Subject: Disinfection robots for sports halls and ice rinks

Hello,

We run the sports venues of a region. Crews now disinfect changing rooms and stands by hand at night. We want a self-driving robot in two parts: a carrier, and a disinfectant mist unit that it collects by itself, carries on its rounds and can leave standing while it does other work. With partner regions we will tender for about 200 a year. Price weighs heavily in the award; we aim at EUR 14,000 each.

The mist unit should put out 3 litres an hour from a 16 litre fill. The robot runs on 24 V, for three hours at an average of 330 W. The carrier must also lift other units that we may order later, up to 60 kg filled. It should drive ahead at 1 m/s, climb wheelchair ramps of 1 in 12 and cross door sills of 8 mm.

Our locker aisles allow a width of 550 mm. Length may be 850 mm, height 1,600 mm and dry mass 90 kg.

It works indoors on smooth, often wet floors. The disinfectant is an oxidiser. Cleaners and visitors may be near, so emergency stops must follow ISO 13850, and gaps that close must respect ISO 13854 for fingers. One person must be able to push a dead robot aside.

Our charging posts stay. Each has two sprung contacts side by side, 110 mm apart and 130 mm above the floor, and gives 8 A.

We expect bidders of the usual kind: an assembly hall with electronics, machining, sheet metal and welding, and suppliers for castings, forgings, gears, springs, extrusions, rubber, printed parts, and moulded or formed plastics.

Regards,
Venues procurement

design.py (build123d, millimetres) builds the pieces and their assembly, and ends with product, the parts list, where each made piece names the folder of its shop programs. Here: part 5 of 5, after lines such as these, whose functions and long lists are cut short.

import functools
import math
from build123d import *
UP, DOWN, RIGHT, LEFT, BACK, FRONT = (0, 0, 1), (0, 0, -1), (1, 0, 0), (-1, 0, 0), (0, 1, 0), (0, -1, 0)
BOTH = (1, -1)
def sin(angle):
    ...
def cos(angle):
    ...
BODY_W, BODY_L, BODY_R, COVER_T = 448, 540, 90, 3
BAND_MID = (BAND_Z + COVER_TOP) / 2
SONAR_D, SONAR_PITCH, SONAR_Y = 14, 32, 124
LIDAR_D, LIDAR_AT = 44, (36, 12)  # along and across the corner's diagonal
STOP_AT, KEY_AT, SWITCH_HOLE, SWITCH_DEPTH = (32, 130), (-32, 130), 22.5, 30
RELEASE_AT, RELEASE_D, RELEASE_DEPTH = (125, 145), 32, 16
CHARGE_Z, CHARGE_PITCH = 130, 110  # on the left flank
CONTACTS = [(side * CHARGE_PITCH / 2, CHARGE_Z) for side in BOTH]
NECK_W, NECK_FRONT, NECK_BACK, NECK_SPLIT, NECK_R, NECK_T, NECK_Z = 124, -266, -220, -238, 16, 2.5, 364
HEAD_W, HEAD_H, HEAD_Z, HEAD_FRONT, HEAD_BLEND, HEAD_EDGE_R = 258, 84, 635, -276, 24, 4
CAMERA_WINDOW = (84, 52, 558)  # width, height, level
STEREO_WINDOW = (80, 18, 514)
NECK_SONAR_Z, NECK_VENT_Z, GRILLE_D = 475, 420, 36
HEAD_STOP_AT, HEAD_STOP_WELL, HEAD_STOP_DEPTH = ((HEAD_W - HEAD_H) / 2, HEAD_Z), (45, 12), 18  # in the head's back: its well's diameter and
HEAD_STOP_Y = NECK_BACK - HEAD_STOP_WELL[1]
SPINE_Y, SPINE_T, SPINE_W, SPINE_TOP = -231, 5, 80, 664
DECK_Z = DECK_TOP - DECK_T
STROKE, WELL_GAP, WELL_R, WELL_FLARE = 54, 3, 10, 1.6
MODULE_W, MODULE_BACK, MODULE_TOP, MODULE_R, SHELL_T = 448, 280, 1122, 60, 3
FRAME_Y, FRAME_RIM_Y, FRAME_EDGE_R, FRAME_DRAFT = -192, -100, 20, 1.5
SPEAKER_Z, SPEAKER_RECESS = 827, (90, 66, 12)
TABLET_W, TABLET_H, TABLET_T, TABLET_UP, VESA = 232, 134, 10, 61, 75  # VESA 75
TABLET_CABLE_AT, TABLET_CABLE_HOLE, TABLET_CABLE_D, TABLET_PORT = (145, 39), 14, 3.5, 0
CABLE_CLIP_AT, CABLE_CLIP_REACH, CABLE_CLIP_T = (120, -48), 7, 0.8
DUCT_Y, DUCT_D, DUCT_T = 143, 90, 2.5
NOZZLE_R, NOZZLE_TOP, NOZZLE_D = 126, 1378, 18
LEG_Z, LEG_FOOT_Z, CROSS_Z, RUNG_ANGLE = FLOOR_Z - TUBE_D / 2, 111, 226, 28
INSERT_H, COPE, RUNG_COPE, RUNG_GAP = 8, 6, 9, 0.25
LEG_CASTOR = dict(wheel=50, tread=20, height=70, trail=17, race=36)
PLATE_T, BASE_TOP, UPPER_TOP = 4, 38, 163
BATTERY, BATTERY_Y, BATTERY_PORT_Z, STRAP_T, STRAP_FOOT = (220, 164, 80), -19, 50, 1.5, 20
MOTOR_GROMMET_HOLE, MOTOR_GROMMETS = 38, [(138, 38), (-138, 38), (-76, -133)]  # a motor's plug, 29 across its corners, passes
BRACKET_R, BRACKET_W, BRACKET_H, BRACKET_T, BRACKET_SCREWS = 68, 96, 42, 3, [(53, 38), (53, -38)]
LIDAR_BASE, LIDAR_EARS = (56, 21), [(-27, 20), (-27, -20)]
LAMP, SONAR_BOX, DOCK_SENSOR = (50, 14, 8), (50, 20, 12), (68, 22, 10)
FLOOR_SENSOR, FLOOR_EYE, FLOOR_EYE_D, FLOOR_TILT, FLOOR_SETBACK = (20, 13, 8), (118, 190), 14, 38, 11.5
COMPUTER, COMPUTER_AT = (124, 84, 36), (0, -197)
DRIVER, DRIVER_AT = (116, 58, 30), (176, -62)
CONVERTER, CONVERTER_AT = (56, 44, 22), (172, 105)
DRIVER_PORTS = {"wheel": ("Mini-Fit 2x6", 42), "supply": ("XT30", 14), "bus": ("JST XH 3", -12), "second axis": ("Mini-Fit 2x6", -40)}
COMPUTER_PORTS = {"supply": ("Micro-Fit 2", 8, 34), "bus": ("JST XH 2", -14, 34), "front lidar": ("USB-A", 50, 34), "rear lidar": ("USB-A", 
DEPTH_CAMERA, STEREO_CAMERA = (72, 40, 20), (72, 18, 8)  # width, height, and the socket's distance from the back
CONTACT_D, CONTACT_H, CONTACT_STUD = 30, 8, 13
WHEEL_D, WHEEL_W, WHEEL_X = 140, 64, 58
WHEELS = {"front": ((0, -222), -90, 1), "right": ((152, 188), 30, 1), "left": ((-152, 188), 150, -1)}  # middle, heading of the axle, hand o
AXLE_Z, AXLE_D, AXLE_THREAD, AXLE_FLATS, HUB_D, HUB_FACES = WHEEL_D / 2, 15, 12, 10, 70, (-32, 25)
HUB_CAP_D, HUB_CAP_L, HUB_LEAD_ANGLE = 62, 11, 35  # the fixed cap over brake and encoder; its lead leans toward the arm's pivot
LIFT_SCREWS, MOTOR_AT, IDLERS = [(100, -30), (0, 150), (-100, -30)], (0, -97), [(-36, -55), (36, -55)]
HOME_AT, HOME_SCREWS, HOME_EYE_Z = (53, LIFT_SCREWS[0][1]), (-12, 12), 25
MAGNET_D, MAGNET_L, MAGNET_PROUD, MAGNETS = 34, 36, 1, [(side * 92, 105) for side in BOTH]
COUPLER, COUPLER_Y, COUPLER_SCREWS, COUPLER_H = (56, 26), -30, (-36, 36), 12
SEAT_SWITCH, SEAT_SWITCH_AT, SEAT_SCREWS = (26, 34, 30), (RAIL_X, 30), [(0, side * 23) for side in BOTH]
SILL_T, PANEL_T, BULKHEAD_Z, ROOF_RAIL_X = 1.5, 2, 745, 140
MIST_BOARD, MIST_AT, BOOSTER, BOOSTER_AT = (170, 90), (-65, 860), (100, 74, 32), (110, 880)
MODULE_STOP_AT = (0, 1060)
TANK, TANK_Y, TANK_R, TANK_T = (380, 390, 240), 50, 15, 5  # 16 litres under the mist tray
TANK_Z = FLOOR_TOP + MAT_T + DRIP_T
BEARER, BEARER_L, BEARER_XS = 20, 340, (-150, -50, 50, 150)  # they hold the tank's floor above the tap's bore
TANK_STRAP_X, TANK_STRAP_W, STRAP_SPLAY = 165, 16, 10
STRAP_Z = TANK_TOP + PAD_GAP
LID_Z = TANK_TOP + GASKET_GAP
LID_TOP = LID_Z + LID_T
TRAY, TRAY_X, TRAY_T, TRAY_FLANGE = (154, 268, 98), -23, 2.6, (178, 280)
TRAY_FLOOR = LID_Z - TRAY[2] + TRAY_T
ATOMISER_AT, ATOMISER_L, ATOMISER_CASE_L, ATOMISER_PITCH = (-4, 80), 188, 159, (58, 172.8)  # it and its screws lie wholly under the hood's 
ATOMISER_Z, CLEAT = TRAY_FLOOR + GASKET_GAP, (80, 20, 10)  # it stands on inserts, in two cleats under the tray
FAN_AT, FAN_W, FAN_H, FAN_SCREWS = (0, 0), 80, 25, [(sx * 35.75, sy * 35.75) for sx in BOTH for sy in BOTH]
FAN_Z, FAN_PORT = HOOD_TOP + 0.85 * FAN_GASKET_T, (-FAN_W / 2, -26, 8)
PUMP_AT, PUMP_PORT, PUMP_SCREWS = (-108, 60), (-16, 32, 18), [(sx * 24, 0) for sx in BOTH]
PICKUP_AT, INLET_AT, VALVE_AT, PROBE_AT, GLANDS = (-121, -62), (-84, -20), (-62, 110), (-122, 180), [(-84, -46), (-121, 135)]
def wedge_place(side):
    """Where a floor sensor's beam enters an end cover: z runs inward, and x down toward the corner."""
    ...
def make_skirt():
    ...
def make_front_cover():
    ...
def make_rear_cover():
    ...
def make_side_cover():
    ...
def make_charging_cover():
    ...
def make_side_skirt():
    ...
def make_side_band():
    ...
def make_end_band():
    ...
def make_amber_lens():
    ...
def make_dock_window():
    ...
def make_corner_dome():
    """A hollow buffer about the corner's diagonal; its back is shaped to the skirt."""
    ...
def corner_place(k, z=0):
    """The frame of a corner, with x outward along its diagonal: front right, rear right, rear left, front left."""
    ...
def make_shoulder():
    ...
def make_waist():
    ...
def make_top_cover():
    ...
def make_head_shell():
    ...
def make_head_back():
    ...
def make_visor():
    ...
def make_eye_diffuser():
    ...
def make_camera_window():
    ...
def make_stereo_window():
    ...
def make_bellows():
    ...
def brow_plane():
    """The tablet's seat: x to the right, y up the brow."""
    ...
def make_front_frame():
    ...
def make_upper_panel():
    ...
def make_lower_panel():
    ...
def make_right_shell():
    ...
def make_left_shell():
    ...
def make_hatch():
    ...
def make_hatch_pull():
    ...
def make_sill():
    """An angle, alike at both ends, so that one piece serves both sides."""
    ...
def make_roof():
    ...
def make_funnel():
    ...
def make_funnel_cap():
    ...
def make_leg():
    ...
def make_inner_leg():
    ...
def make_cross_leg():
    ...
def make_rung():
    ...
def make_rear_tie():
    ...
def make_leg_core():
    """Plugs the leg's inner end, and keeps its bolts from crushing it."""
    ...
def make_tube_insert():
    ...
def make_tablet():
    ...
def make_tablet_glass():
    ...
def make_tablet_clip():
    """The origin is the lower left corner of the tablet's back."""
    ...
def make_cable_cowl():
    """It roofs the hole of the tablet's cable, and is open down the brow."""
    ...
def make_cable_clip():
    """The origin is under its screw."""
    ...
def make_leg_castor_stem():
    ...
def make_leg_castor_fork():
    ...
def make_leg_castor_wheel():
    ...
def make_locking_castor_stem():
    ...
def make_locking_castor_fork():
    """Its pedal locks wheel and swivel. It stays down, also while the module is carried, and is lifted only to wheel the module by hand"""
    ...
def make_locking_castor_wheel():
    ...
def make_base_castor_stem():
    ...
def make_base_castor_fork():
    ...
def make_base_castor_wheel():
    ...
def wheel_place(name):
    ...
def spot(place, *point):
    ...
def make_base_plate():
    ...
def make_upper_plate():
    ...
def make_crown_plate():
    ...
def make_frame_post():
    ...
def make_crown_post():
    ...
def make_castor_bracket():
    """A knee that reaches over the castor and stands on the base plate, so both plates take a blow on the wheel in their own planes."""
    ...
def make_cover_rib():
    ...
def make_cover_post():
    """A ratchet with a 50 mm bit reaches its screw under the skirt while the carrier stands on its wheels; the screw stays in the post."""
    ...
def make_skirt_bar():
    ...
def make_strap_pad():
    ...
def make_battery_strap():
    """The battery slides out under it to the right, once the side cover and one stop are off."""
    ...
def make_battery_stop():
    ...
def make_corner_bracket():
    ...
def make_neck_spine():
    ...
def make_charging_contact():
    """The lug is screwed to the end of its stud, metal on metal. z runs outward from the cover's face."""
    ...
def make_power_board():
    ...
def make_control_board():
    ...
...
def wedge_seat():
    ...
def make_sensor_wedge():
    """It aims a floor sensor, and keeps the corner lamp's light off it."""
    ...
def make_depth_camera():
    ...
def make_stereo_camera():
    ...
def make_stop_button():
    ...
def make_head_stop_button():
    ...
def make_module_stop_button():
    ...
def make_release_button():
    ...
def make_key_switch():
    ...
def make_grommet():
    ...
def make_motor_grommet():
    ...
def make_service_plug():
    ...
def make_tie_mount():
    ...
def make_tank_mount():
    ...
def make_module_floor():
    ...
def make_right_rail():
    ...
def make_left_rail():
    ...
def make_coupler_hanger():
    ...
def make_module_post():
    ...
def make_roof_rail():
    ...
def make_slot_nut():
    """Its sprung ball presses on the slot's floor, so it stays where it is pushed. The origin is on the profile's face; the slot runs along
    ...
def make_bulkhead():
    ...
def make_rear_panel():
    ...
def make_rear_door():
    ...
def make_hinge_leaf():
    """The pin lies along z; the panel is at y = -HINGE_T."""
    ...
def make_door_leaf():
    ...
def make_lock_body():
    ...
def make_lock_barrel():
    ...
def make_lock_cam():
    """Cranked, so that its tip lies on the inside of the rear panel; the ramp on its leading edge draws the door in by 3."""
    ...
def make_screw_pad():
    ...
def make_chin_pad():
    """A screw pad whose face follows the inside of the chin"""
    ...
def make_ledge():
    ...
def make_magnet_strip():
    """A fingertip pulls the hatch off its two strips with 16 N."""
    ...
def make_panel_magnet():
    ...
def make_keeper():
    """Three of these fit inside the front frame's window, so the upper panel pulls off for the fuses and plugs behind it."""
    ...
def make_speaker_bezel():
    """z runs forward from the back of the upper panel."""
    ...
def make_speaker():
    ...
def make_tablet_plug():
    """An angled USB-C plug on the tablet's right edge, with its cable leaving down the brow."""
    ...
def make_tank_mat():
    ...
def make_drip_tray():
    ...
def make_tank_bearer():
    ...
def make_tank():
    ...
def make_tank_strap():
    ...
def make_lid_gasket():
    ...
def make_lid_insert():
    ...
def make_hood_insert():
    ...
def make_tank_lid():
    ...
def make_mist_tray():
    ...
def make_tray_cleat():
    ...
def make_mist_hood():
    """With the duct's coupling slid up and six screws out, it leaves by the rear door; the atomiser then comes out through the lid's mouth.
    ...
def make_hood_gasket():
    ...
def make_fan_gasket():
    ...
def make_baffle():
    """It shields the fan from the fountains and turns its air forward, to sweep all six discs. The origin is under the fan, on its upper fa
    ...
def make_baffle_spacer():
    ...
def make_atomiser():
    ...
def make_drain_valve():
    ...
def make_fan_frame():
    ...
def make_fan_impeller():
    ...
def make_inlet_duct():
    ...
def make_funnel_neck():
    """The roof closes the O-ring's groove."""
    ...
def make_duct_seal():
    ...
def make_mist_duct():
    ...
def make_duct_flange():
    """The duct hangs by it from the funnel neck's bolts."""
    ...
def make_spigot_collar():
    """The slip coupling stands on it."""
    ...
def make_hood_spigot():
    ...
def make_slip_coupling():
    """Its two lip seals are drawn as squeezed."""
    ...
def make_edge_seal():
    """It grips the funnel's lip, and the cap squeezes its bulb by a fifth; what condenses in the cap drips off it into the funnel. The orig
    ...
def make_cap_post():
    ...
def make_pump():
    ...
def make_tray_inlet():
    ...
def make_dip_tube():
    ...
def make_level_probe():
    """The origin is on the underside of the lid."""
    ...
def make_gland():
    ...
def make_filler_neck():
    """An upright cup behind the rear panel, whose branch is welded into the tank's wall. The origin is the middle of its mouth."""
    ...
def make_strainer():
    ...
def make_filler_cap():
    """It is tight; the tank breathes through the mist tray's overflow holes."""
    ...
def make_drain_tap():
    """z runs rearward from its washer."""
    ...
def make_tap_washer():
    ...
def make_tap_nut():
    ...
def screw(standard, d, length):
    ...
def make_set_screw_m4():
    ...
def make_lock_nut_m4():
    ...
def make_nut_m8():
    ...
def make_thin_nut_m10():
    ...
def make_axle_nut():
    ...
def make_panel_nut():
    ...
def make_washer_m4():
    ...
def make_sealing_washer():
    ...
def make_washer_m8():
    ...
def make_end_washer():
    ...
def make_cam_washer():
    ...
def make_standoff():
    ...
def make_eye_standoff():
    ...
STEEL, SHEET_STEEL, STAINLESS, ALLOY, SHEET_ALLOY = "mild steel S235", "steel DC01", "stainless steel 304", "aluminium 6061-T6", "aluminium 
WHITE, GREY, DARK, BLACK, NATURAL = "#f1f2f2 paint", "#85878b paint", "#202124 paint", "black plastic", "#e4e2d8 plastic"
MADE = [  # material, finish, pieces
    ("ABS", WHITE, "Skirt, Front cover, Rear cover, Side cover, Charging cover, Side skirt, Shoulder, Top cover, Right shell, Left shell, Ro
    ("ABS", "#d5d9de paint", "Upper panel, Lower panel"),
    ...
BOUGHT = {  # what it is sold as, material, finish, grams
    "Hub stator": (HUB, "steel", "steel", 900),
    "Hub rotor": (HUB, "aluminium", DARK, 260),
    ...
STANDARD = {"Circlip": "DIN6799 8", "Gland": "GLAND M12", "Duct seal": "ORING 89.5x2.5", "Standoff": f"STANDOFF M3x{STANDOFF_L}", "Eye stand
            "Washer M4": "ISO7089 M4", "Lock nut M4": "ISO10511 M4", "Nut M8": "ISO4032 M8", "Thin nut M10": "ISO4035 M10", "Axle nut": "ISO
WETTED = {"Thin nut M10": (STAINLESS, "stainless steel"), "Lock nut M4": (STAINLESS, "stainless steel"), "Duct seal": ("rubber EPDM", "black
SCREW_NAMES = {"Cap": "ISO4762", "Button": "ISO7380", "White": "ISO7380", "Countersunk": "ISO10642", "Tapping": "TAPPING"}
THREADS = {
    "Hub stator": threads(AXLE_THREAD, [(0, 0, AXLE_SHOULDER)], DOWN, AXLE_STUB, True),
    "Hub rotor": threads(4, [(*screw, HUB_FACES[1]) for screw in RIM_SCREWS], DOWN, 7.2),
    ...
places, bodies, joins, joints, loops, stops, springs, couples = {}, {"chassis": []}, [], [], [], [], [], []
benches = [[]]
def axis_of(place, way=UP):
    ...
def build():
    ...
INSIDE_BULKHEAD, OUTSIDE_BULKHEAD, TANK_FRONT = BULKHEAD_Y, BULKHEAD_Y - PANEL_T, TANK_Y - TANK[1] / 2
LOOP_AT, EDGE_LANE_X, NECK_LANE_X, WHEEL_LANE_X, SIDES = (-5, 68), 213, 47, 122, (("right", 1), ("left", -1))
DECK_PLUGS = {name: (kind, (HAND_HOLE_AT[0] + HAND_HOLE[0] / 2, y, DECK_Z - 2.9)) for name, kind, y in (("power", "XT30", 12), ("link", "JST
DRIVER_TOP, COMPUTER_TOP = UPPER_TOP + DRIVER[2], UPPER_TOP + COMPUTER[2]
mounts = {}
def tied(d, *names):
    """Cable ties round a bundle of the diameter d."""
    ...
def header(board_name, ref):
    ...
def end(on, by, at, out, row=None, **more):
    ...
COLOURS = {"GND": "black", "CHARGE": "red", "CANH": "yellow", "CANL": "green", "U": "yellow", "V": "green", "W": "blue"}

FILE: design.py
def wires(nets, start, finish, size, amps, first=1, onto=1):
    """A wire for each net, from the pins of start, counted from first, to those of finish, counted from onto."""
    return [[net, f"{start}.{first + k}", f"{finish}.{onto + k}", f"{size} {COLOURS.get(net, 'red' if net[0] in '+V' else 'white')}", amps] for k, net in enumerate(nets.split())]


def usb(start, finish, d=3.5):
    return {"kind": "USB cable", "d": d, "from": start, "to": finish, "amps": 0.5}


def sensor_cable(channel, start, finish, first=1):
    """One I2C channel; its screen is crimped in with the ground core."""
    cores = zip(("+5V", "GND", f"SDA{channel}", f"SCL{channel}"), ("red", "black", "blue", "grey"))
    return {"kind": "4x0.08 screened cable", "d": 2.8, "from": start, "to": finish, "cores": [[net, str(first + k), str(1 + k), colour, 0.1] for k, (net, colour) in enumerate(cores)]}


def harness(name, after, ends, holds, runs, single=(), cables=()):
    return {"name": name, "after": after, "ends": ends, "holds": holds, "runs": runs, "wires": list(single), "cables": list(cables)}


def covered(cover, *via):
    return {"via": via, "cover": cover}


def on_driver(side, port):
    kind, y = DRIVER_PORTS[port]
    return end(f"Servo driver-{1 if side > 0 else 2}", kind, (side * DRIVER_AT[0], DRIVER_AT[1] + y, DRIVER_TOP), UP, RIGHT, keyed="label")


def on_computer(port):
    kind, x, y = COMPUTER_PORTS[port]
    return end("Computer-1", kind, (COMPUTER_AT[0] + x, COMPUTER_AT[1] + y, COMPUTER_TOP), UP, RIGHT)


def on_hub(k, name):
    lean = -WHEELS[name][2] * HUB_LEAD_ANGLE
    frame = wheel_place(name) * Pos(WHEEL_X + HUB_FACES[0] - HUB_CAP_L / 2 - 1, 0, AXLE_Z) * Rot(-lean, 0, 0)
    return end(f"Hub stator-{k}", "lead", spot(frame, 0, 0, HUB_CAP_D / 2), axis_of(frame))


def motor_lead(name, motor, socket, way, holds=None, wheel=True):
    signals = "ENC_A ENC_B" if wheel else "RS485_A RS485_B"
    encoder = {"kind": "7x0.08 screened robot cable", "d": 3.6, "from": "driver", "to": "motor",
               "cores": [[net, str(k), str(k), colour, 0.05] for k, (net, colour) in enumerate(zip(f"ENC_5V ENC_GND {signals} HALL_U HALL_V HALL_W".split(), "red black white grey yellow green blue".split()), 4)]}
    single = wires("U V W", "driver", "motor", "AWG18 silicone", 6.5) + wires("VBRAKE BRAKE", "driver", "motor", "AWG26 silicone", 0.25, 11, 11) * wheel
    return harness(name, "@lift unit", {"motor": motor, "driver": socket}, holds or {}, [covered("sleeve", "motor", *way, "driver")], single, [encoder])


def power_harnesses():
    contact_x, switch_y = CONTACT_STUD - BODY_W / 2, BODY_L / 2 - SWITCH_DEPTH
    hub = {name: on_hub(k, name) for k, name in enumerate(WHEELS, 1)}
    listed = [
        harness("Battery", "@lift unit", {"pack": end("Battery-1", "XT60", (BATTERY[0] / 2, BATTERY_Y, BASE_TOP + BATTERY_PORT_Z), RIGHT, BACK), "board": header("Power", "J1")}, tied(8, "battery"),
                [["pack", 205, (158, -10, 84), (150, 28, 62), (120, 66, 50), "battery", 255, (48, 138, 60), (48, 168, 100), (52, 175, 160), (53, 177, 205), (54, 190, 220), "board"]], wires("GND VBAT", "board", "pack", "AWG12 silicone", 24)),
        harness("Charging", "@lift unit",
                {"board": header("Power", "J2") | {"keyed": "blue sleeve and label"}, **{name: end(f"Charging contact-{k}", "ring M4", (contact_x, -y, z), DOWN, RIGHT) for k, (name, (y, z)) in enumerate(zip(("minus", "plus"), CONTACTS), 1)}},
                {"fork": {"at": (-165, 25, 58), "along": (-cos(40), -sin(40), 0)}, **tied(5, "charging")},
                [["board", 320, (72, 188, 212), (62, 177, 190), (61, 178, 160), (45, 180, 105), (10, 130, 60), (-25, 94, 47), "charging", 135, (-98, 82, 47), (-120, 66, 50), "fork"],
                 ["fork", 120, (-192, 22, 56), (-202, 48, 80), "plus"], ["fork", 150, (-185, -15, 52), (-200, -50, 75), "minus"]],
                wires("GND", "board", "minus", "AWG16 silicone", 8) + wires("CHARGE", "board", "plus", "AWG16 silicone", 8, 2)),
        harness("Switches", "@lift unit",
                {"board": header("Power", "J6"), "stop": end("Stop button-1", "ferrule", (-STOP_AT[0], switch_y, STOP_AT[1]), FRONT, RIGHT, pitch=4), "key": end("Key switch-1", "ferrule", (-KEY_AT[0], switch_y, KEY_AT[1]), FRONT, RIGHT, pitch=4)},
                {"fork": {"at": (-55, 177, 135), "along": DOWN}},
                [["board", 105, (-55, 190, 203), (-55, 176, 185), "fork"], ["fork", 140, (-48, 180, 85), (-34, 200, 100), "stop"], ["fork", 185, (-35, 178, 85), (20, 195, 95), "key"]],
                wires("VLOGIC VKEY RESET", "board", "key", "AWG22", 2) + wires("VSTOP HEAD_A VSTOP HEAD_B", "board", "stop", "AWG22", 0.1, 4)),
        harness("Brake release", "@lift unit", {"board": header("Power", "J12"), "button": end("Release button-1", "JST PH 3", (BODY_W / 2 - RELEASE_DEPTH, *RELEASE_AT), LEFT, BACK)}, tied(3, "release"),
                [["board", 100, (96, 224, 197), (108, 200, 190), "release", 320, (126, 130, 190), (133, 80, 182), (146, 46, 176), (148, 44, 150), (165, 60, 110), (178, 105, 135), "button"]], wires("VTOW TOW GND", "board", "button", "AWG24", 0.75)),
        harness("Converter", "@lift unit", {"board": header("Power", "J7"), "unit": end("Converter-1", "lead", (CONVERTER_AT[0] - CONVERTER[1] / 2, 124, UPPER_TOP + 10), LEFT)}, tied(4, "converter"),
                [["board", 140, (38, 188, 200), (54, 154, 196), (80, 132, 180), "converter", 44, "unit"]], wires("VKEY GND V12 GND", "board", "unit", "AWG22", 2.5)),
        harness("Control link", "@lift unit", {"power": header("Power", "J9"), "control": header("Control", "J1")}, {},
                [covered("braid", "power", 115, (-92, 200, 204), (-112, 176, 203), (-124, 152, 203), "control")], wires("+12V GND COIL_A COIL_B MAGNETS LIVE HALF ASKED SEATED CANH CANL TOW", "power", "control", "AWG24", 0.75)),
        motor_lead("Front wheel", hub["front"], on_driver(-1, "second axis"), (295, (-36, -178, 118), (-56, -162, 130), (-71, -142, 140), (*MOTOR_GROMMETS[2], 161), (-85, -128, 210), (-135, -112, 240))),
        motor_lead("Lift motor", end("Lift motor-1", "lead", (MOTOR_AT[0] + 28, MOTOR_AT[1], 240), RIGHT), on_driver(1, "second axis"), (175, (135, -101, 240)), wheel=False),
    ]
    for name, side, ref, over_board in (("right", 1, "J3", (180, (14, 200, 217), (48, 165, 216))), ("left", -1, "J4", (160, (-40, 194, 219), (-58, 150, 208)))):
        way = 85, (side * 129, 138, 122), (side * 125, 124, 144), f"{name} wheel", 245, (side * 122, 76, 141), (side * 131, 50, 138), (side * 137, 39, 161), (side * 140, 36, 210), (side * 158, 10, 240)
        listed.append(motor_lead(f"{name.title()} wheel", hub[name], on_driver(side, "wheel"), way, tied(8, f"{name} wheel")))
        ties = f"{name} supply 1", f"{name} supply 2"
        listed.append(harness(f"{name.title()} supply", "@lift unit", {"board": header("Power", ref) | {"keyed": "label"}, "driver": on_driver(side, "supply")}, tied(5.5, *ties),
                              [["board", *over_board, ties[0], 56, ties[1], 165, (side * 128, 12, 198), (side * 155, -30, 224), "driver"]],
                              wires(f"GND V{name.upper()}", "board", "driver", "AWG16 silicone", 10)))
    listed.append(harness("Computer supply", "@lift unit", {"board": header("Power", "J8"), "unit": on_computer("supply")}, tied(3, "past loop", "computer"),
                          [covered("twisted", "board", 225, (28, 188, 198), (42, 150, 194), (26, 114, 194), (-12, 85, 194), (-10, 58, 191), "past loop", 75, "computer", 180, (40, -70, 200), (36, -125, 222), (16, -154, 224), "unit")],
                          wires("VCOMPUTER GND", "board", "unit", "AWG22", 2.2)))
    return listed


def corner_at(side, sy):
    return [(1, -1), (1, 1), (-1, 1), (-1, -1)].index((side, sy))


def on_sonar(side, sy, socket):
    """socket: 1 toward the corner, -1 toward the middle of the flank."""
    at = side * (BODY_W / 2 - COVER_T - SONAR_BOX[2] / 2), sy * (SONAR_Y + socket * SONAR_BOX[0] / 2), BAND_MID
    return end(f"Sonar-{(1 if side > 0 else 3) + (sy != side)}", "JST PH 4", at, (0, socket * sy, 0), UP)


def side_harness(name, side, ref, feed, *ties):
    """The two sonars and two lamps of one side."""
    ends, runs, single, cables = {"board": header("Control", ref)}, [covered("braid", "board", *feed, f"{name} rear", 95, f"{name} front")], [], []
    for k, (where, sy) in enumerate((("rear", 1), ("front", -1))):
        corner = corner_at(side, sy)
        sonar, lamp, frame = f"{where} sonar", f"{where} lamp", corner_place(corner)
        ends[sonar] = on_sonar(side, sy, -1)
        ends[lamp] = end(f"Corner lamp-{corner + 1}", "JST PH 2", spot(frame, BRACKET_R, 0, BAND_MID - 2), axis_of(frame, LEFT), axis_of(frame, BACK))
        x = side * EDGE_LANE_X
        to_sonar, to_lamp = ((135, (x, 14, 176), (x, 10, 196), (x, 32, 207)), (195, (x, 14, 174), (x, 14, 189), (x, 50, 188))) if sy > 0 else ((60,), (135,))  # the rear leads turn back in a loop
        runs += [[f"{name} {where}", *to_sonar, sonar], [f"{name} {where}", *to_lamp, (x, sy * 120, 171), f"{name} {where} corner", 85, (side * 171, sy * 200, 186), lamp]]
        cables.append(sensor_cable(corner, "board", sonar, 1 + 4 * k))
        single += wires(f"+12V {name.upper()}", "board", lamp, "AWG26", 0.06, 9 + 2 * k)
    return harness(f"{name.title()} side", "@left cover", ends, tied(5, f"{name} rear", f"{name} front", *ties) | tied(2, f"{name} rear corner", f"{name} front corner"), runs, single, cables)


def floor_lead(name, side, where, sy):
    """A floor sensor hangs on the channel of the sonar beside it."""
    seat = Rot(0, 0, 90 + 90 * sy) * wedge_place(-side * sy) * wedge_seat().location
    sensor = end(f"Floor sensor-{2 + sy + (side == sy)}", "JST PH 4", spot(seat, FLOOR_SENSOR[0] / 2, 0, FLOOR_SENSOR[2] / 2), axis_of(seat, RIGHT), axis_of(seat, BACK))
    return harness(f"{name.title()} {where} floor", "@left cover", {"sonar": on_sonar(side, sy, 1), "sensor": sensor}, {},
                   [["sonar", 150, (side * 204, sy * 180, 193), (side * 175, sy * 205, 177), (side * 148, sy * 224, 173), "sensor"]], cables=[sensor_cable(corner_at(side, sy), "sonar", "sensor")])

def signal_harnesses():
    lidars = [end(f"Lidar-{n}", "lead", spot(corner_place(k), LIDAR_AT[0] - LIDAR_BASE[0] / 2, LIDAR_AT[1], 216), axis_of(corner_place(k), LEFT)) for n, k in ((1, 0), (2, 2))]
    cameras = {name: end(f"{name.title()} camera-1", "USB-C", (size[0] / 2, SPINE_Y - size[2], window[2]), RIGHT, BACK, exit=DOWN)
               for name, size, window in (("depth", DEPTH_CAMERA, CAMERA_WINDOW), ("stereo", STEREO_CAMERA, STEREO_WINDOW))}
    return [
        side_harness("left", -1, "J2", (105, (-193, 88, 203), (-206, 66, 184))),
        side_harness("right", 1, "J3", (140, (-96, 119, 200), (-40, 106, 199), "middle", 120, (55, 102, 198), "crossing", 170, (150, 100, 193), (195, 82, 192)), "middle", "crossing"),
        *(floor_lead(name, side, where, sy) for name, side in SIDES for where, sy in (("rear", 1), ("front", -1))),
        harness("Dock", "@lift unit", {"board": header("Control", "J8"), "sensor": end("Dock sensor-1", "JST PH 3", (COVER_T + DOCK_SENSOR[2] - BODY_W / 2, 22, CHARGE_Z + 8), RIGHT, FRONT)}, {},
                [["board", 220, (-162, 58, 203), (-150, 46, 185), (-149, 44, 150), (-160, 30, 100), (-185, 22, 115), "sensor"]], wires("+5V GND DOCK", "board", "sensor", "AWG26", 0.05)),
        harness("Bus", "@left cover",
                {"can": header("Control", "J5"), "ranging": header("Control", "J6"), "homing": header("Control", "J7"), "computer": on_computer("bus"),
                 "right": on_driver(1, "bus"), "left": on_driver(-1, "bus"), "home": end("Home switch-1", "lead", (HOME_AT[0] - 5.5, HOME_AT[1], 194), LEFT),
                 "sensor": end("Range sensor-1", "JST PH 3", (-22, COVER_T + DOCK_SENSOR[2] - BODY_L / 2, UPPER_TOP + 4), BACK, RIGHT)},
                {"fork": {"at": (-86, 58, 200), "along": (cos(45), -sin(45), 0)}, **tied(4.5, "bus"), **tied(3, "bus front", "bus right", "dock")},
                [["can", 60, (-112, 72, 202), "fork"], ["ranging", 65, (-112, 81, 204), "fork"], ["homing", 85, (-117, 92, 208), "fork"], covered("braid", "fork", 70, "bus", 80, "bus front"),
                 ["bus", 140, (-35, -22, 194), (20, -26, 196), "home"], covered("twisted", "bus", 185, (-35, -30, 198), (20, -42, 186), (50, -70, 180), "bus right", 125, (125, -76, 198), (155, -74, 212), "right"),
                 covered("twisted", "bus front", 150, (-80, -84, 184), (-150, -76, 212), "left"), covered("twisted", "bus front", 135, (-48, -115, 190), (-22, -152, 216), "computer"),
                 ["bus front", 170, (-52, -125, 178), (-58, -149, 174), (-76, -162, 174), "dock", 95, (-70, -244, 170), (-34, -245, 168), "sensor"]],
                [wire for k, unit in enumerate(("left", "right", "computer")) for wire in wires("CANH CANL", "can", unit, "AWG26", 0.05, 1 + 3 * k)]
                + wires("TOW", "can", "left", "AWG26", 0.5, 3, 3) + wires("TOW", "can", "right", "AWG26", 0.25, 6, 3)
                + wires("+5V GND NEAR", "ranging", "sensor", "AWG26", 0.05) + wires("+5V GND HOME", "homing", "home", "AWG26", 0.05)),
        harness("Front lidar", "@lift unit", {"lidar": lidars[0], "computer": on_computer("front lidar")}, {}, [["lidar", 140, (120, -153, 220), (92, -149, 240), (66, -157, 247), "computer"]], cables=[usb("computer", "lidar")]),
        harness("Rear lidar", "@lift unit", {"lidar": lidars[1], "computer": on_computer("rear lidar")}, tied(3.5, "rear lidar"),
                [["lidar", 235, (-105, 134, 219), (-45, 62, 205), "rear lidar", 215, (-30, -50, 192), (-42, -95, 225), (-48, -142, 248), "computer"]], cables=[usb("computer", "lidar")]),
        harness("Neck", "Eye board-1",
                {"board": header("Control", "J4"), "eyes": header("Eye", "J1"), "sonar": end("Sonar-5", "JST PH 4", (-SONAR_BOX[0] / 2, NECK_FRONT + NECK_T + SONAR_BOX[2] / 2, NECK_SONAR_Z), LEFT, UP),
                 "chain": header("Power", "J11"), "stop": end("Head stop button-1", "JST PH 4", (HEAD_STOP_AT[0] - 10, HEAD_STOP_Y - HEAD_STOP_DEPTH + 4, HEAD_Z), LEFT, UP, keyed="label")}, tied(5, "neck foot", "waist", "neck"),
                [covered("braid", "board", 135, (-96, 84, 200), (-52, 42, 194), "neck foot", 185, (-47, -50, 196), (-54, -105, 248), "waist", 230, (-52, -172, 270), (-NECK_LANE_X, -200, 305), (-NECK_LANE_X, -238, 345), (-43, -240, 385), "neck"),
                 ["neck", 120, (-30, -237, 485), (-38, -246, 497), (-44, -254, 484), "sonar"], ["neck", 215, (-NECK_LANE_X, -240, 495), (-49, -238, 600), "eyes"],
                 covered("braid", "chain", 230, (-74, 186, 208), (-72, 150, 200), (-68, 110, 196), (-44, 48, 190), "neck foot"), covered("twisted", "neck", 325, (-NECK_LANE_X, -243, 495), (-NECK_LANE_X, -243, 590), (-36, -243, 628), (0, -243, HEAD_Z), "stop")],
                wires("+12V EYES", "board", "eyes", "AWG26", 0.1, 5) + wires("HEAD_A STOP_A HEAD_B STOP_B", "chain", "stop", "AWG26", 0.1), [sensor_cable(4, "board", "sonar")]),
        harness("Cameras", "Eye board-1", {**cameras, "first": on_computer("depth"), "second": on_computer("stereo")},
                {"fork": {"at": (38, -175, 275), "along": UP}, **tied(6, "cameras")},
                [["first", 55, "fork"], ["second", 57, "fork"], ["fork", 200, (45, -200, 310), (NECK_LANE_X, -238, 345), (43, -241, 385), "cameras"], ["cameras", 80, "stereo"], ["cameras", 130, (NECK_LANE_X, -249, 500), "depth"]],
                cables=[usb("first", "depth"), usb("second", "stereo")]),
    ]


def deck_harnesses():
    """The loop is laid while the carrier is open, and the deck is wired on the bench; their plugs meet under the hand hole."""
    link, thin, under = "CANH CANL BACK_A BACK_B STOP_A STOP_B RUN_A RUN_B VSTOP MAGNETS", "AWG26 silicone", DECK_Z - 9
    (right, y), (left, _) = MAGNETS
    ends = {"coupler": end("Deck coupler-1", "lead", (COUPLER[0] / 2, COUPLER_Y, under), RIGHT), "switch": end("Seat switch-1", "lead", (SEAT_SWITCH_AT[0] - SEAT_SWITCH[0] / 2, SEAT_SWITCH_AT[1], under - 5), LEFT),
            "right": end("Latch magnet-1", "lead", (right, y - MAGNET_D / 2, under), FRONT), "left": end("Latch magnet-2", "lead", (left + MAGNET_D / 2, y, under), RIGHT)}
    ties = tied(8, "loop foot", "loop head")
    ties["loop head"]["after"] = "@deck"
    return [
        harness("Deck loop", "@lift unit", {"supply": header("Power", "J5"), "signals": header("Power", "J10"), **{name: end("Deck-1", *plug, LEFT, BACK, mates=f"Deck.{name}", after="@deck") for name, plug in DECK_PLUGS.items()}},
                {"fork": {"at": (-46, 168, 200), "along": FRONT}, **ties},
                [["supply", 90, (-62, 226, 213), (-50, 200, 210), "fork"], ["signals", 55, (-34, 192, 202), "fork"], covered("braid", "fork", 130, (-44, 108, 190), "loop foot", 255, (74, LOOP_AT[1], 258), "loop head"),
                 ["loop head", 130, (-32, 62, 333), (-44, 38, 333), (-30, 16, 336), "power"], ["loop head", 85, (-24, 65, 335), (-32, 52, 335), (-22, 40, 338), "link"]],
                wires("GND VMODULE", "supply", "power", "AWG16 silicone", 12) + wires(link, "signals", "link", thin, 0.35)),
        harness("Deck", mounts["magnet"][0], ends | {name: end("Deck-1", *plug, RIGHT, BACK) for name, plug in DECK_PLUGS.items()},
                {"fork": {"at": (68, 38, under), "along": RIGHT}, **tied(6.5, "deck"), **tied(2.5, "magnet")},
                [["coupler", 45, (50, -24, under), "deck"], ["deck", 44, "power"], ["deck", 55, (57, 24, under - 4), "fork"], ["link", 40, "fork"], ["fork", 60, "switch"], ["fork", 65, (88, 52, 337), "right"],
                 ["fork", 110, (80, 54, 339), (64, 88, 339), "magnet", 105, "left"]],
                wires("GND VMODULE", "power", "coupler", "AWG16 silicone", 12) + wires("CANH CANL BACK_A BACK_B", "link", "coupler", thin, 0.1, 1, 3) + wires("STOP_A STOP_B RUN_A RUN_B", "link", "switch", thin, 0.1, 5)
                + wires("OUT_A OUT_B", "switch", "coupler", thin, 0.1, 5, 7) + [wire for name, _ in SIDES for wire in wires("VSTOP MAGNETS", "link", name, thin, 0.17, 9)]),
    ]


def module_harnesses():
    brow, ports = brow_plane().location, [(PUMP_AT[0] + side * 10, PUMP_AT[1] - 28, LID_TOP + 48) for side in BOTH]
    inline = (-TANK_STRAP_X, 105, STRAP_Z + STRAP_T + 2.8)
    glands = [{"gland": {"by": f"Gland-{k}", "at": (*at, LID_TOP + 12), "along": DOWN}} for k, at in enumerate(GLANDS, 1)]

    def pair(kind, d, start, finish, nets, amps):
        return {"kind": kind, "d": d, "from": start, "to": finish, "cores": [[net, str(k), str(k), colour, amps] for k, (net, colour) in enumerate(zip(nets.split(), ("red", "white", "black")), 1)]}

    def hose(name, fitting, at, port, *way):
        ends = {"lid": end(fitting, "fitting", (*at, LID_TOP + 16), UP), "pump": end("Pump-1", "fitting", port, UP)}
        return harness(name, "@mist unit", ends, {}, [["lid", *way, "pump"]], cables=[{"kind": "PU hose 6x4", "d": 6, "from": "lid", "to": "pump"}])

    return [
        harness("Module feed", "@bulkhead", {"supply": header("Mist", "J1"), "signals": header("Mist", "J2"), "coupler": end("Module coupler-1", "lead", (0, COUPLER_Y - COUPLER[1] / 2, 386), FRONT)}, tied(7, "floor", "tank low", "tank", "feed"),
                [covered("braid", "coupler", 95, "floor", 160, (0, -162, 419), (0, -181, 440), (0, -176, 470), "tank low", 125, "tank", 140, (-6, -148, 685), "feed"), ["feed", 100, (-12, -132, 792), (-5, -147, 812), "supply"], ["feed", 95, (-34, -126, 792), (-42, -138, 812), "signals"]],
                wires("GND VMODULE", "supply", "coupler", "AWG16 silicone", 12) + wires("CANH CANL BACK_A BACK_B OUT_A OUT_B", "signals", "coupler", "AWG26 silicone", 0.1, 1, 3)),
        harness("Booster", "@bulkhead", {"board": header("Mist", "J3"), "unit": end("Booster-1", "lead", (BOOSTER_AT[0] - BOOSTER[0] / 2, OUTSIDE_BULKHEAD - 24, BOOSTER_AT[1]), LEFT)}, {},
                [["board", 70, (24, -149, BOOSTER_AT[1]), (42, -130, BOOSTER_AT[1]), "unit"]], wires("GND VMIST", "board", "unit", "AWG16 silicone", 11)),
        harness("Atomiser", "@bulkhead",
                {"booster": end("Booster-1", "ferrule", (BOOSTER_AT[0], OUTSIDE_BULKHEAD - 14, BOOSTER_AT[1] - BOOSTER[1] / 2), DOWN, RIGHT, pitch=5), "unit": end("Atomiser-1", "lead", (ATOMISER_AT[0], ATOMISER_AT[1] - ATOMISER_CASE_L / 2 - 6.5, ATOMISER_Z + 19.5), UP)},
                {**tied(6.2, "atomiser"), **glands[0]},
                [["booster", 71, "atomiser", 295, (102, -110, 736), (60, -108, 720), (0, -92, 728), (-50, -82, 748), (-78, -60, 745), "gland", 160, (-74, -41, 650), (-14, -11, 634), "unit"]],
                cables=[pair("2x0.75 cable", 6.2, "booster", "unit", "+45V MIST_GND", 3.4)]),
        harness("Wet system", "@bulkhead",
                {"board": header("Mist", "J4"), "pump": end("Pump-1", "JST XH 2", spot(Pos(*PUMP_AT, LID_TOP), *PUMP_PORT), LEFT, BACK), "fan": end("Fan frame-1", "JST PH 2", spot(Pos(*FAN_AT, FAN_Z), *FAN_PORT), LEFT, BACK, keyed="label"),
                 "valve": end("Tank strap-2", "JST SM 2", inline, FRONT, RIGHT, mates="Valve.plug"), "probe": end("Level probe-1", "JST PH 3", (*PROBE_AT, LID_Z + 12), UP, BACK)},
                tied(5, "wet", "strap front", "strap"),
                [["board", 90, (-123, -143, 806), (-123, -120, 785), "wet"], covered("braid", "wet", 125, (-140, -104, 718), "strap front", 115, "strap"), ["wet", 185, (-115, -102, 732), (-100, -84, 745), (-75, -45, 800), "fan"], ["strap", 70, (-152, 84, 700), "pump"],
                 ["strap", 40, "valve"], ["strap", 155, (-146, 112, 700), (-128, 168, 710), "probe"]],
                wires("VAUX PUMP", "board", "pump", "AWG24", 0.35) + wires("VAUX FAN", "board", "fan", "AWG24", 0.17, 5) + wires("VAUX VALVE", "board", "valve", "AWG24", 0.13, 3)
                + wires("HIGH LOW GND", "board", "probe", "AWG26", 0.01, 7)),
        harness("Valve", "@mist unit",
                {"plug": end("Tank strap-2", "JST SM 2", inline, BACK, RIGHT, fitted_in_place=True), "valve": end("Drain valve-1", "lead", (VALVE_AT[0] - 42, VALVE_AT[1], TRAY_FLOOR - TRAY_T - 10), LEFT)}, glands[1],
                [["plug", 190, (-163, 162, 700), (-148, 172, 735), (-125, 150, 748), "gland", 155, (-124, 128, 630), (-128, 114, 590), "valve"]], cables=[pair("2x0.25 cable", 6, "plug", "valve", "VAUX VALVE", 0.13)]),
        hose("Suction hose", "Dip tube-1", PICKUP_AT, ports[1], 170, (-119, -52, 752), (-118, -12, 776)),
        hose("Delivery hose", "Tray inlet-1", INLET_AT, ports[0], 140, (-85, -26, 745), (-91, 2, 772)),
        harness("Module stop", "@bulkhead", {"board": header("Mist", "J7"), "button": end("Module stop button-1", "ferrule", (MODULE_STOP_AT[0], MODULE_BACK - SWITCH_DEPTH, MODULE_STOP_AT[1]), FRONT, RIGHT, pitch=3.5)}, tied(4, "stop", "stop low", "stop high", "rail"),
                [covered("braid", "board", 85, (-81, -138, 808), (-81, -118, 788), "stop", 125, (-81, -112, 738), (-81, -98, 724), (-81, -84, 738), "stop low", 255, "stop high", 255, (-ROOF_RAIL_X, -50, 1085), "rail", 260, (-125, 200, 1060), (-30, 212, 1050), "button")],
                wires("OUT_A BACK_A OUT_B BACK_B OUT_A GND", "board", "button", "AWG24", 0.1)),
        harness("Speaker", "@bulkhead", {"board": header("Mist", "J6"), "speaker": end("Speaker-1", "solder", (-14, FRAME_Y + 18, SPEAKER_Z), LEFT, UP, pitch=5)}, {},
                [covered("twisted", "board", 205, (-132, -155, 880), (-110, -172, 825), (-60, -174, 815), "speaker")], wires("SPEAKER_A SPEAKER_B", "board", "speaker", "AWG26", 0.5)),
        harness("Tablet", "@bulkhead", {"board": header("Mist", "J5"), "plug": end("Tablet-1", "USB-C", spot(brow, TABLET_W / 2 + 7.5, TABLET_PORT - 25, 5.5), axis_of(brow, FRONT), drawn="Tablet plug-1")},
                {"clip": {"by": "Cable clip-1", "at": spot(brow * Pos(*CABLE_CLIP_AT), CABLE_CLIP_REACH, 0, TABLET_CABLE_D / 2 + CABLE_CLIP_T), "along": axis_of(brow, BACK), "after": "Cable clip-1"}, **tied(TABLET_CABLE_D, "tablet")},
                [["board", 115, (-46, -143, 915), (-30, -118, 945), "tablet", 430, (30, -112, 1030), (115, -130, 1065),
                  *(spot(brow, *point) for point in ((145, 43, -20), (145, 41, -3), (147, 29, 5), (160, -5, 8), (168, -45, 8), (158, -70, 6), (135, -68, 3))), "clip", 24, "plug"]],
                cables=[pair("3x0.25 white USB cable", TABLET_CABLE_D, "board", "plug", "+5V CC GND", 1.5)]),
    ]


def harnesses():
    return [*power_harnesses(), *signal_harnesses(), *deck_harnesses(), *module_harnesses()]


def parts_list():
    pieces = {name: {"folder": name.lower().replace(" ", "_"), "material": material, "finish": finish} for material, finish, names in MADE for name in names.split(", ")}
    pieces |= {name: dict(zip(("bought", "material", "finish", "grams"), row)) for name, row in BOUGHT.items() if name in places}
    pieces |= {name: {"bought": standard} for name, standard in STANDARD.items()}
    pieces |= {name: {"bought": f"{SCREW_NAMES[name.split()[0]]} {name.split()[-1]}", "material": STAINLESS, "finish": "stainless steel"} for name in places if " screw " in name and name.split()[0] in SCREW_NAMES}
    pieces["White screw M4x8"]["finish"] = WHITE
    for name, (material, finish) in WETTED.items():
        pieces[name] |= {"material": material, "finish": finish}
    for name, listed in THREADS.items():
        pieces[name]["threads"] = listed
    return pieces


def placed(name, piece):
    return [place * piece for place in places[name]]


if __name__ == "__main__":
    build()
    assembly = Compound(children=[
        *placed("Base plate", make_base_plate()),  # Base plate
        *placed("Clevis", make_clevis()),  # Clevis
        *placed("Front buffer", make_front_buffer()),  # Front buffer
        *placed("Swing arm", make_swing_arm()),  # Swing arm
        *placed("Pivot bush", make_pivot_bush()),  # Pivot bush
        *placed("Axle bush", make_axle_bush()),  # Axle bush
        *placed("Hub stator", make_hub_stator()),  # Hub stator
        *placed("Hub rotor", make_hub_rotor()),  # Hub rotor
        *placed("Torque lever", make_torque_lever()),  # Torque lever
        *placed("Axle nut", make_axle_nut()),  # Axle nut
        *placed("Omni rim", make_omni_rim()),  # Omni rim
        *placed("Pivot pin", make_pivot_pin()),  # Pivot pin
        *placed("Circlip", make_circlip()),  # Circlip
        *placed("Stay", make_stay()),  # Stay
        *placed("Stay pin", make_stay_pin()),  # Stay pin
        *placed("Spring guide", make_spring_guide()),  # Spring guide
        *placed("Bump sleeve", make_bump_sleeve()),  # Bump sleeve
        *placed("Front spring", make_front_spring()),  # Front spring
        *placed("Spring cap", make_spring_cap()),  # Spring cap
        *placed("Rear buffer", make_rear_buffer()),  # Rear buffer
        *placed("Rear spring", make_rear_spring()),  # Rear spring
        *placed("Frame post", make_frame_post()),  # Frame post
        *placed("Castor bracket", make_castor_bracket()),  # Castor bracket
        *placed("Tie mount", make_tie_mount()),  # Tie mount
        *placed("Battery", make_battery()),  # Battery
        *placed("Battery strap", make_battery_strap()),  # Battery strap
        *placed("Strap pad", make_strap_pad()),  # Strap pad
        *placed("Battery stop", make_battery_stop()),  # Battery stop
        *placed("Upper plate", make_upper_plate()),  # Upper plate
        *placed("Standoff", make_standoff()),  # Standoff
        *placed("Grommet", make_grommet()),  # Grommet
        *placed("Motor grommet", make_motor_grommet()),  # Motor grommet
        *placed("Crown post", make_crown_post()),  # Crown post
        *placed("Right guard", make_right_guard()),  # Right guard
        *placed("Left guard", make_left_guard()),  # Left guard
        *placed("Power board", make_power_board()),  # Power board
        *placed("Control board", make_control_board()),  # Control board
        *placed("Base castor stem", make_base_castor_stem()),  # Base castor stem
        *placed("Base castor fork", make_base_castor_fork()),  # Base castor fork
        *placed("Base castor wheel", make_base_castor_wheel()),  # Base castor wheel
        *placed("Computer", make_computer()),  # Computer
        *placed("Servo driver", make_servo_driver()),  # Servo driver
        *placed("Converter", make_converter()),  # Converter
        *placed("Corner bracket", make_corner_bracket()),  # Corner bracket
        *placed("Corner lamp", make_corner_lamp()),  # Corner lamp
        *placed("Lidar", make_lidar()),  # Lidar
        *placed("Lift base", make_lift_base()),  # Lift base
        *placed("Lift motor", make_lift_motor()),  # Lift motor
        *placed("Lift motor shaft", make_lift_motor_shaft()),  # Lift motor shaft
        *placed("Bearing housing", make_bearing_housing()),  # Bearing housing
        *placed("Bearing outer", make_bearing_outer()),  # Bearing outer
        *placed("Bearing inner", make_bearing_inner()),  # Bearing inner
        *placed("Lift screw", make_lift_screw()),  # Lift screw
        *placed("Lift nut", make_lift_nut()),  # Lift nut
        *placed("Pulley spacer", make_pulley_spacer()),  # Pulley spacer
        *placed("Pulley", make_pulley()),  # Pulley
        *placed("Set screw M4", make_set_screw_m4()),  # Set screw M4
        *placed("End washer", make_end_washer()),  # End washer
        *placed("Stop collar", make_stop_collar()),  # Stop collar
        *placed("Lift ram", make_lift_ram()),  # Lift ram
        *placed("Guide column", make_guide_column()),  # Guide column
        *placed("Ram bush", make_ram_bush()),  # Ram bush
        *placed("Lift belt", make_lift_belt()),  # Lift belt
        *placed("Tensioner stud", make_tensioner_stud()),  # Tensioner stud
        *placed("Tensioner roller", make_tensioner_roller()),  # Tensioner roller
        *placed("Nut M8", make_nut_m8()),  # Nut M8
        *placed("Home switch", make_home_switch()),  # Home switch
        *placed("Front cover", make_front_cover()),  # Front cover
        *placed("Cover post", make_cover_post()),  # Cover post
        *placed("Skirt", make_skirt()),  # Skirt
        *placed("Skirt bar", make_skirt_bar()),  # Skirt bar
        *placed("End band", make_end_band()),  # End band
        *placed("Amber lens", make_amber_lens()),  # Amber lens
        *placed("Corner dome", make_corner_dome()),  # Corner dome
        *placed("Sensor wedge", make_sensor_wedge()),  # Sensor wedge
        *placed("Floor sensor", make_floor_sensor()),  # Floor sensor
        *placed("Dock window", make_dock_window()),  # Dock window
        *placed("Range sensor", make_range_sensor()),  # Range sensor
        *placed("Washer M4", make_washer_m4()),  # Washer M4
        *placed("Rear cover", make_rear_cover()),  # Rear cover
        *placed("Stop button", make_stop_button()),  # Stop button
        *placed("Panel nut", make_panel_nut()),  # Panel nut
        *placed("Key switch", make_key_switch()),  # Key switch
        *placed("Side cover", make_side_cover()),  # Side cover
        *placed("Side band", make_side_band()),  # Side band
        *placed("Side skirt", make_side_skirt()),  # Side skirt
        *placed("Release button", make_release_button()),  # Release button
        *placed("Sonar", make_sonar()),  # Sonar
        *placed("Charging cover", make_charging_cover()),  # Charging cover
        *placed("Dock sensor", make_dock_sensor()),  # Dock sensor
        *placed("Charging contact", make_charging_contact()),  # Charging contact
        *placed("Thin nut M10", make_thin_nut_m10()),  # Thin nut M10
        *placed("Shoulder", make_shoulder()),  # Shoulder
        *placed("Waist", make_waist()),  # Waist
        *placed("Crown plate", make_crown_plate()),  # Crown plate
        *placed("Neck spine", make_neck_spine()),  # Neck spine
        *placed("Top cover", make_top_cover()),  # Top cover
        *placed("Sealing washer", make_sealing_washer()),  # Sealing washer
        *placed("Service plug", make_service_plug()),  # Service plug
        *placed("Depth camera", make_depth_camera()),  # Depth camera
        *placed("Stereo camera", make_stereo_camera()),  # Stereo camera
        *placed("Eye standoff", make_eye_standoff()),  # Eye standoff
        *placed("Eye board", make_eye_board()),  # Eye board
        *placed("Head shell", make_head_shell()),  # Head shell
        *placed("Visor", make_visor()),  # Visor
        *placed("Eye diffuser", make_eye_diffuser()),  # Eye diffuser
        *placed("Camera window", make_camera_window()),  # Camera window
        *placed("Stereo window", make_stereo_window()),  # Stereo window
        *placed("Head back", make_head_back()),  # Head back
        *placed("Head stop button", make_head_stop_button()),  # Head stop button
        *placed("Bellows", make_bellows()),  # Bellows
        *placed("Deck", make_deck()),  # Deck
        *placed("Deck lip", make_deck_lip()),  # Deck lip
        *placed("Locating pin", make_locating_pin()),  # Locating pin
        *placed("Latch magnet", make_latch_magnet()),  # Latch magnet
        *placed("Seat switch", make_seat_switch()),  # Seat switch
        *placed("Deck coupler", make_deck_coupler()),  # Deck coupler
        *placed("Washer M8", make_washer_m8()),  # Washer M8
        *placed("Deck cover", make_deck_cover()),  # Deck cover
        *placed("Module floor", make_module_floor()),  # Module floor
        *placed("Right rail", make_right_rail()),  # Right rail
        *placed("Left rail", make_left_rail()),  # Left rail
        *placed("Armature post", make_armature_post()),  # Armature post
        *placed("Armature", make_armature()),  # Armature
        *placed("Coupler hanger", make_coupler_hanger()),  # Coupler hanger
        *placed("Module coupler", make_module_coupler()),  # Module coupler
        *placed("Lock nut M4", make_lock_nut_m4()),  # Lock nut M4
        *placed("Tank mat", make_tank_mat()),  # Tank mat
        *placed("Drip tray", make_drip_tray()),  # Drip tray
        *placed("Tank bearer", make_tank_bearer()),  # Tank bearer
        *placed("Tank", make_tank()),  # Tank
        *placed("Filler neck", make_filler_neck()),  # Filler neck
        *placed("Strainer", make_strainer()),  # Strainer
        *placed("Filler cap", make_filler_cap()),  # Filler cap
        *placed("Lid insert", make_lid_insert()),  # Lid insert
        *placed("Lid gasket", make_lid_gasket()),  # Lid gasket
        *placed("Tap washer", make_tap_washer()),  # Tap washer
        *placed("Drain tap", make_drain_tap()),  # Drain tap
        *placed("Tap nut", make_tap_nut()),  # Tap nut
        *placed("Tank strap", make_tank_strap()),  # Tank strap
        *placed("Tank lid", make_tank_lid()),  # Tank lid
        *placed("Hood insert", make_hood_insert()),  # Hood insert
        *placed("Gland", make_gland()),  # Gland
        *placed("Mist tray", make_mist_tray()),  # Mist tray
        *placed("Tray cleat", make_tray_cleat()),  # Tray cleat
        *placed("Drain valve", make_drain_valve()),  # Drain valve
        *placed("Atomiser", make_atomiser()),  # Atomiser
        *placed("Level probe", make_level_probe()),  # Level probe
        *placed("Dip tube", make_dip_tube()),  # Dip tube
        *placed("Tray inlet", make_tray_inlet()),  # Tray inlet
        *placed("Pump", make_pump()),  # Pump
        *placed("Tank mount", make_tank_mount()),  # Tank mount
        *placed("Hood gasket", make_hood_gasket()),  # Hood gasket
        *placed("Mist hood", make_mist_hood()),  # Mist hood
        *placed("Hood spigot", make_hood_spigot()),  # Hood spigot
        *placed("Spigot collar", make_spigot_collar()),  # Spigot collar
        *placed("Fan gasket", make_fan_gasket()),  # Fan gasket
        *placed("Fan frame", make_fan_frame()),  # Fan frame
        *placed("Fan impeller", make_fan_impeller()),  # Fan impeller
        *placed("Inlet duct", make_inlet_duct()),  # Inlet duct
        *placed("Baffle spacer", make_baffle_spacer()),  # Baffle spacer
        *placed("Baffle", make_baffle()),  # Baffle
        *placed("Slip coupling", make_slip_coupling()),  # Slip coupling
        *placed("Sill", make_sill()),  # Sill
        *placed("Module post", make_module_post()),  # Module post
        *placed("Slot nut", make_slot_nut()),  # Slot nut
        *placed("Bulkhead", make_bulkhead()),  # Bulkhead
        *placed("Mist board", make_mist_board()),  # Mist board
        *placed("Booster", make_booster()),  # Booster
        *placed("Roof rail", make_roof_rail()),  # Roof rail
        *placed("Front frame", make_front_frame()),  # Front frame
        *placed("Cover rib", make_cover_rib()),  # Cover rib
        *placed("Screw pad", make_screw_pad()),  # Screw pad
        *placed("Chin pad", make_chin_pad()),  # Chin pad
        *placed("Ledge", make_ledge()),  # Ledge
        *placed("Panel magnet", make_panel_magnet()),  # Panel magnet
        *placed("Tablet", make_tablet()),  # Tablet
        *placed("Tablet glass", make_tablet_glass()),  # Tablet glass
        *placed("Tablet clip", make_tablet_clip()),  # Tablet clip
        *placed("Tablet plug", make_tablet_plug()),  # Tablet plug
        *placed("Cable cowl", make_cable_cowl()),  # Cable cowl
        *placed("Cable clip", make_cable_clip()),  # Cable clip
        *placed("Lower panel", make_lower_panel()),  # Lower panel
        *placed("Upper panel", make_upper_panel()),  # Upper panel
        *placed("Keeper", make_keeper()),  # Keeper
        *placed("Speaker bezel", make_speaker_bezel()),  # Speaker bezel
        *placed("Speaker", make_speaker()),  # Speaker
        *placed("Leg", make_leg()),  # Leg
        *placed("Cross leg", make_cross_leg()),  # Cross leg
        *placed("Rung", make_rung()),  # Rung
        *placed("Inner leg", make_inner_leg()),  # Inner leg
        *placed("Leg core", make_leg_core()),  # Leg core
        *placed("Rear tie", make_rear_tie()),  # Rear tie
        *placed("Tube insert", make_tube_insert()),  # Tube insert
        *placed("Leg castor stem", make_leg_castor_stem()),  # Leg castor stem
        *placed("Leg castor fork", make_leg_castor_fork()),  # Leg castor fork
        *placed("Leg castor wheel", make_leg_castor_wheel()),  # Leg castor wheel

        *placed("Locking castor stem", make_locking_castor_stem()),  # Locking castor stem
        *placed("Locking castor fork", make_locking_castor_fork()),  # Locking castor fork
        *placed("Locking castor wheel", make_locking_castor_wheel()),  # Locking castor wheel
        *placed("Rear panel", make_rear_panel()),  # Rear panel
        *placed("Module stop button", make_module_stop_button()),  # Module stop button
        *placed("Rear door", make_rear_door()),  # Rear door
        *placed("Hinge leaf", make_hinge_leaf()),  # Hinge leaf
        *placed("Door leaf", make_door_leaf()),  # Door leaf
        *placed("Lock body", make_lock_body()),  # Lock body
        *placed("Lock barrel", make_lock_barrel()),  # Lock barrel
        *placed("Lock cam", make_lock_cam()),  # Lock cam
        *placed("Cam washer", make_cam_washer()),  # Cam washer
        *placed("Right shell", make_right_shell()),  # Right shell
        *placed("Magnet strip", make_magnet_strip()),  # Magnet strip
        *placed("Hatch", make_hatch()),  # Hatch
        *placed("Hatch pull", make_hatch_pull()),  # Hatch pull
        *placed("Left shell", make_left_shell()),  # Left shell
        *placed("Mist duct", make_mist_duct()),  # Mist duct
        *placed("Duct flange", make_duct_flange()),  # Duct flange
        *placed("Roof", make_roof()),  # Roof
        *placed("Funnel neck", make_funnel_neck()),  # Funnel neck
        *placed("Duct seal", make_duct_seal()),  # Duct seal
        *placed("Funnel", make_funnel()),  # Funnel
        *placed("Edge seal", make_edge_seal()),  # Edge seal
        *placed("Funnel cap", make_funnel_cap()),  # Funnel cap
        *placed("Cap post", make_cap_post()),  # Cap post
        *placed("Button screw M3x10", screw("ISO7380", 3, 10)),  # Button screw M3x10
        *placed("Button screw M3x5", screw("ISO7380", 3, 5)),  # Button screw M3x5
        *placed("Button screw M3x6", screw("ISO7380", 3, 6)),  # Button screw M3x6
        *placed("Button screw M4x10", screw("ISO7380", 4, 10)),  # Button screw M4x10
        *placed("Button screw M4x12", screw("ISO7380", 4, 12)),  # Button screw M4x12
        *placed("Button screw M4x16", screw("ISO7380", 4, 16)),  # Button screw M4x16
        *placed("Button screw M4x6", screw("ISO7380", 4, 6)),  # Button screw M4x6
        *placed("Button screw M4x8", screw("ISO7380", 4, 8)),  # Button screw M4x8
        *placed("Button screw M5x12", screw("ISO7380", 5, 12)),  # Button screw M5x12
        *placed("Button screw M5x16", screw("ISO7380", 5, 16)),  # Button screw M5x16
        *placed("Button screw M5x30", screw("ISO7380", 5, 30)),  # Button screw M5x30
        *placed("Button screw M5x8", screw("ISO7380", 5, 8)),  # Button screw M5x8
        *placed("Button screw M6x12", screw("ISO7380", 6, 12)),  # Button screw M6x12
        *placed("Button screw M6x16", screw("ISO7380", 6, 16)),  # Button screw M6x16
        *placed("Button screw M8x20", screw("ISO7380", 8, 20)),  # Button screw M8x20
        *placed("Cap screw M4x10", screw("ISO4762", 4, 10)),  # Cap screw M4x10
        *placed("Cap screw M4x100", screw("ISO4762", 4, 100)),  # Cap screw M4x100
        *placed("Cap screw M4x12", screw("ISO4762", 4, 12)),  # Cap screw M4x12
        *placed("Cap screw M4x75", screw("ISO4762", 4, 75)),  # Cap screw M4x75
        *placed("Cap screw M5x20", screw("ISO4762", 5, 20)),  # Cap screw M5x20
        *placed("Countersunk screw M5x16", screw("ISO10642", 5, 16)),  # Countersunk screw M5x16
        *placed("Countersunk screw M6x16", screw("ISO10642", 6, 16)),  # Countersunk screw M6x16
        *placed("Tapping screw 2.9x9.5", screw("TAPPING", 2.9, 9.5)),  # Tapping screw 2.9x9.5
        *placed("Tapping screw 3.5x16", screw("TAPPING", 3.5, 16)),  # Tapping screw 3.5x16
        *placed("Tapping screw 3.5x9.5", screw("TAPPING", 3.5, 9.5)),  # Tapping screw 3.5x9.5
        *placed("White screw M4x8", screw("ISO7380", 4, 8)),  # White screw M4x8
    ])

    parked = LEG_FOOT_Z - INSERT_H - LEG_CASTOR["height"]
    mist = {"of": "air", "bar": 0.001, "in": (FAN_AT[0] + 25, FAN_AT[1] + 5, FAN_Z + FAN_H + 15), "out": (NOZZLE_R, DUCT_Y, NOZZLE_TOP - 4), "bore": 8}
    product = {
        "name": "Split-body mist disinfection robot",
        "yearly": 200,
        "pieces": parts_list(),
        "bodies": bodies,
        "joins": joins,
        "joints": joints,
        "loops": loops,
        "stops": stops,
        "springs": springs,
        "couples": couples,
        "slings": [["Bellows-1", "chassis", "deck"]],
        # Driving ahead, the front wheel runs sideways on its rollers, and the other two half so
        "rolls": {"along": FRONT, "wheels": [["right wheel", "Omni rim-2"], ["left wheel", "Omni rim-3"], *([f"base castor {k} roll", f"Base castor wheel-{k}"] for k in (1, 2))]},
        "drives": [
            *({"joint": f"{name} wheel", "by": [f"Hub stator-{k}", f"Hub rotor-{k}"], "rated": 5.5, "peak": 14, "speed": 900, "brake": True} for k, name in enumerate(WHEELS, 1)),  # 0.64 and 1.6 N m through 10:1 at 88%
            {"joint": "lift", "by": ["Lift motor-1", "Lift motor shaft-1"], "rated": 1500, "peak": 3000, "speed": 20},  # 2.9 N m on a lead of 4 at 35%
            {"joint": "fan", "by": ["Fan frame-1", "Fan impeller-1"], "rated": 0.008, "peak": 0.015, "speed": 18000},
        ],
        "tools": [{"on": "Tank-1", "at": (0, TANK_Y, TANK_Z + BEARER + 60), "payload_kg": 16}],  # the liquid; with the module, 49 of the lift's 60 kg
        "carries": [{"on": ["Tank-1"], "newtons": 160}],
        "harnesses": harnesses(),
        "order": benches[0],
        "show": [
            {"move": {"lift": -parked}, "seconds": 1.7},
            {"move": {"lift": -STROKE, "module": STROKE - parked}, "seconds": 0.9},
            {"move": {"lift": -parked, "module": 0}, "seconds": 0.9},
            {"move": {"lift": 0}, "seconds": 1.7},
            {"light": True, "seconds": 0.3},
            {"move": {"roll": 700, "front wheel": 30, "fan": 3600}, "seconds": 2.5},
        ],
        "spec": {"grams": 79000, "size": [None, None, 1405], "volts": 24, "watts": 330, "run_hours": 3, "flows": [mist]},
    }
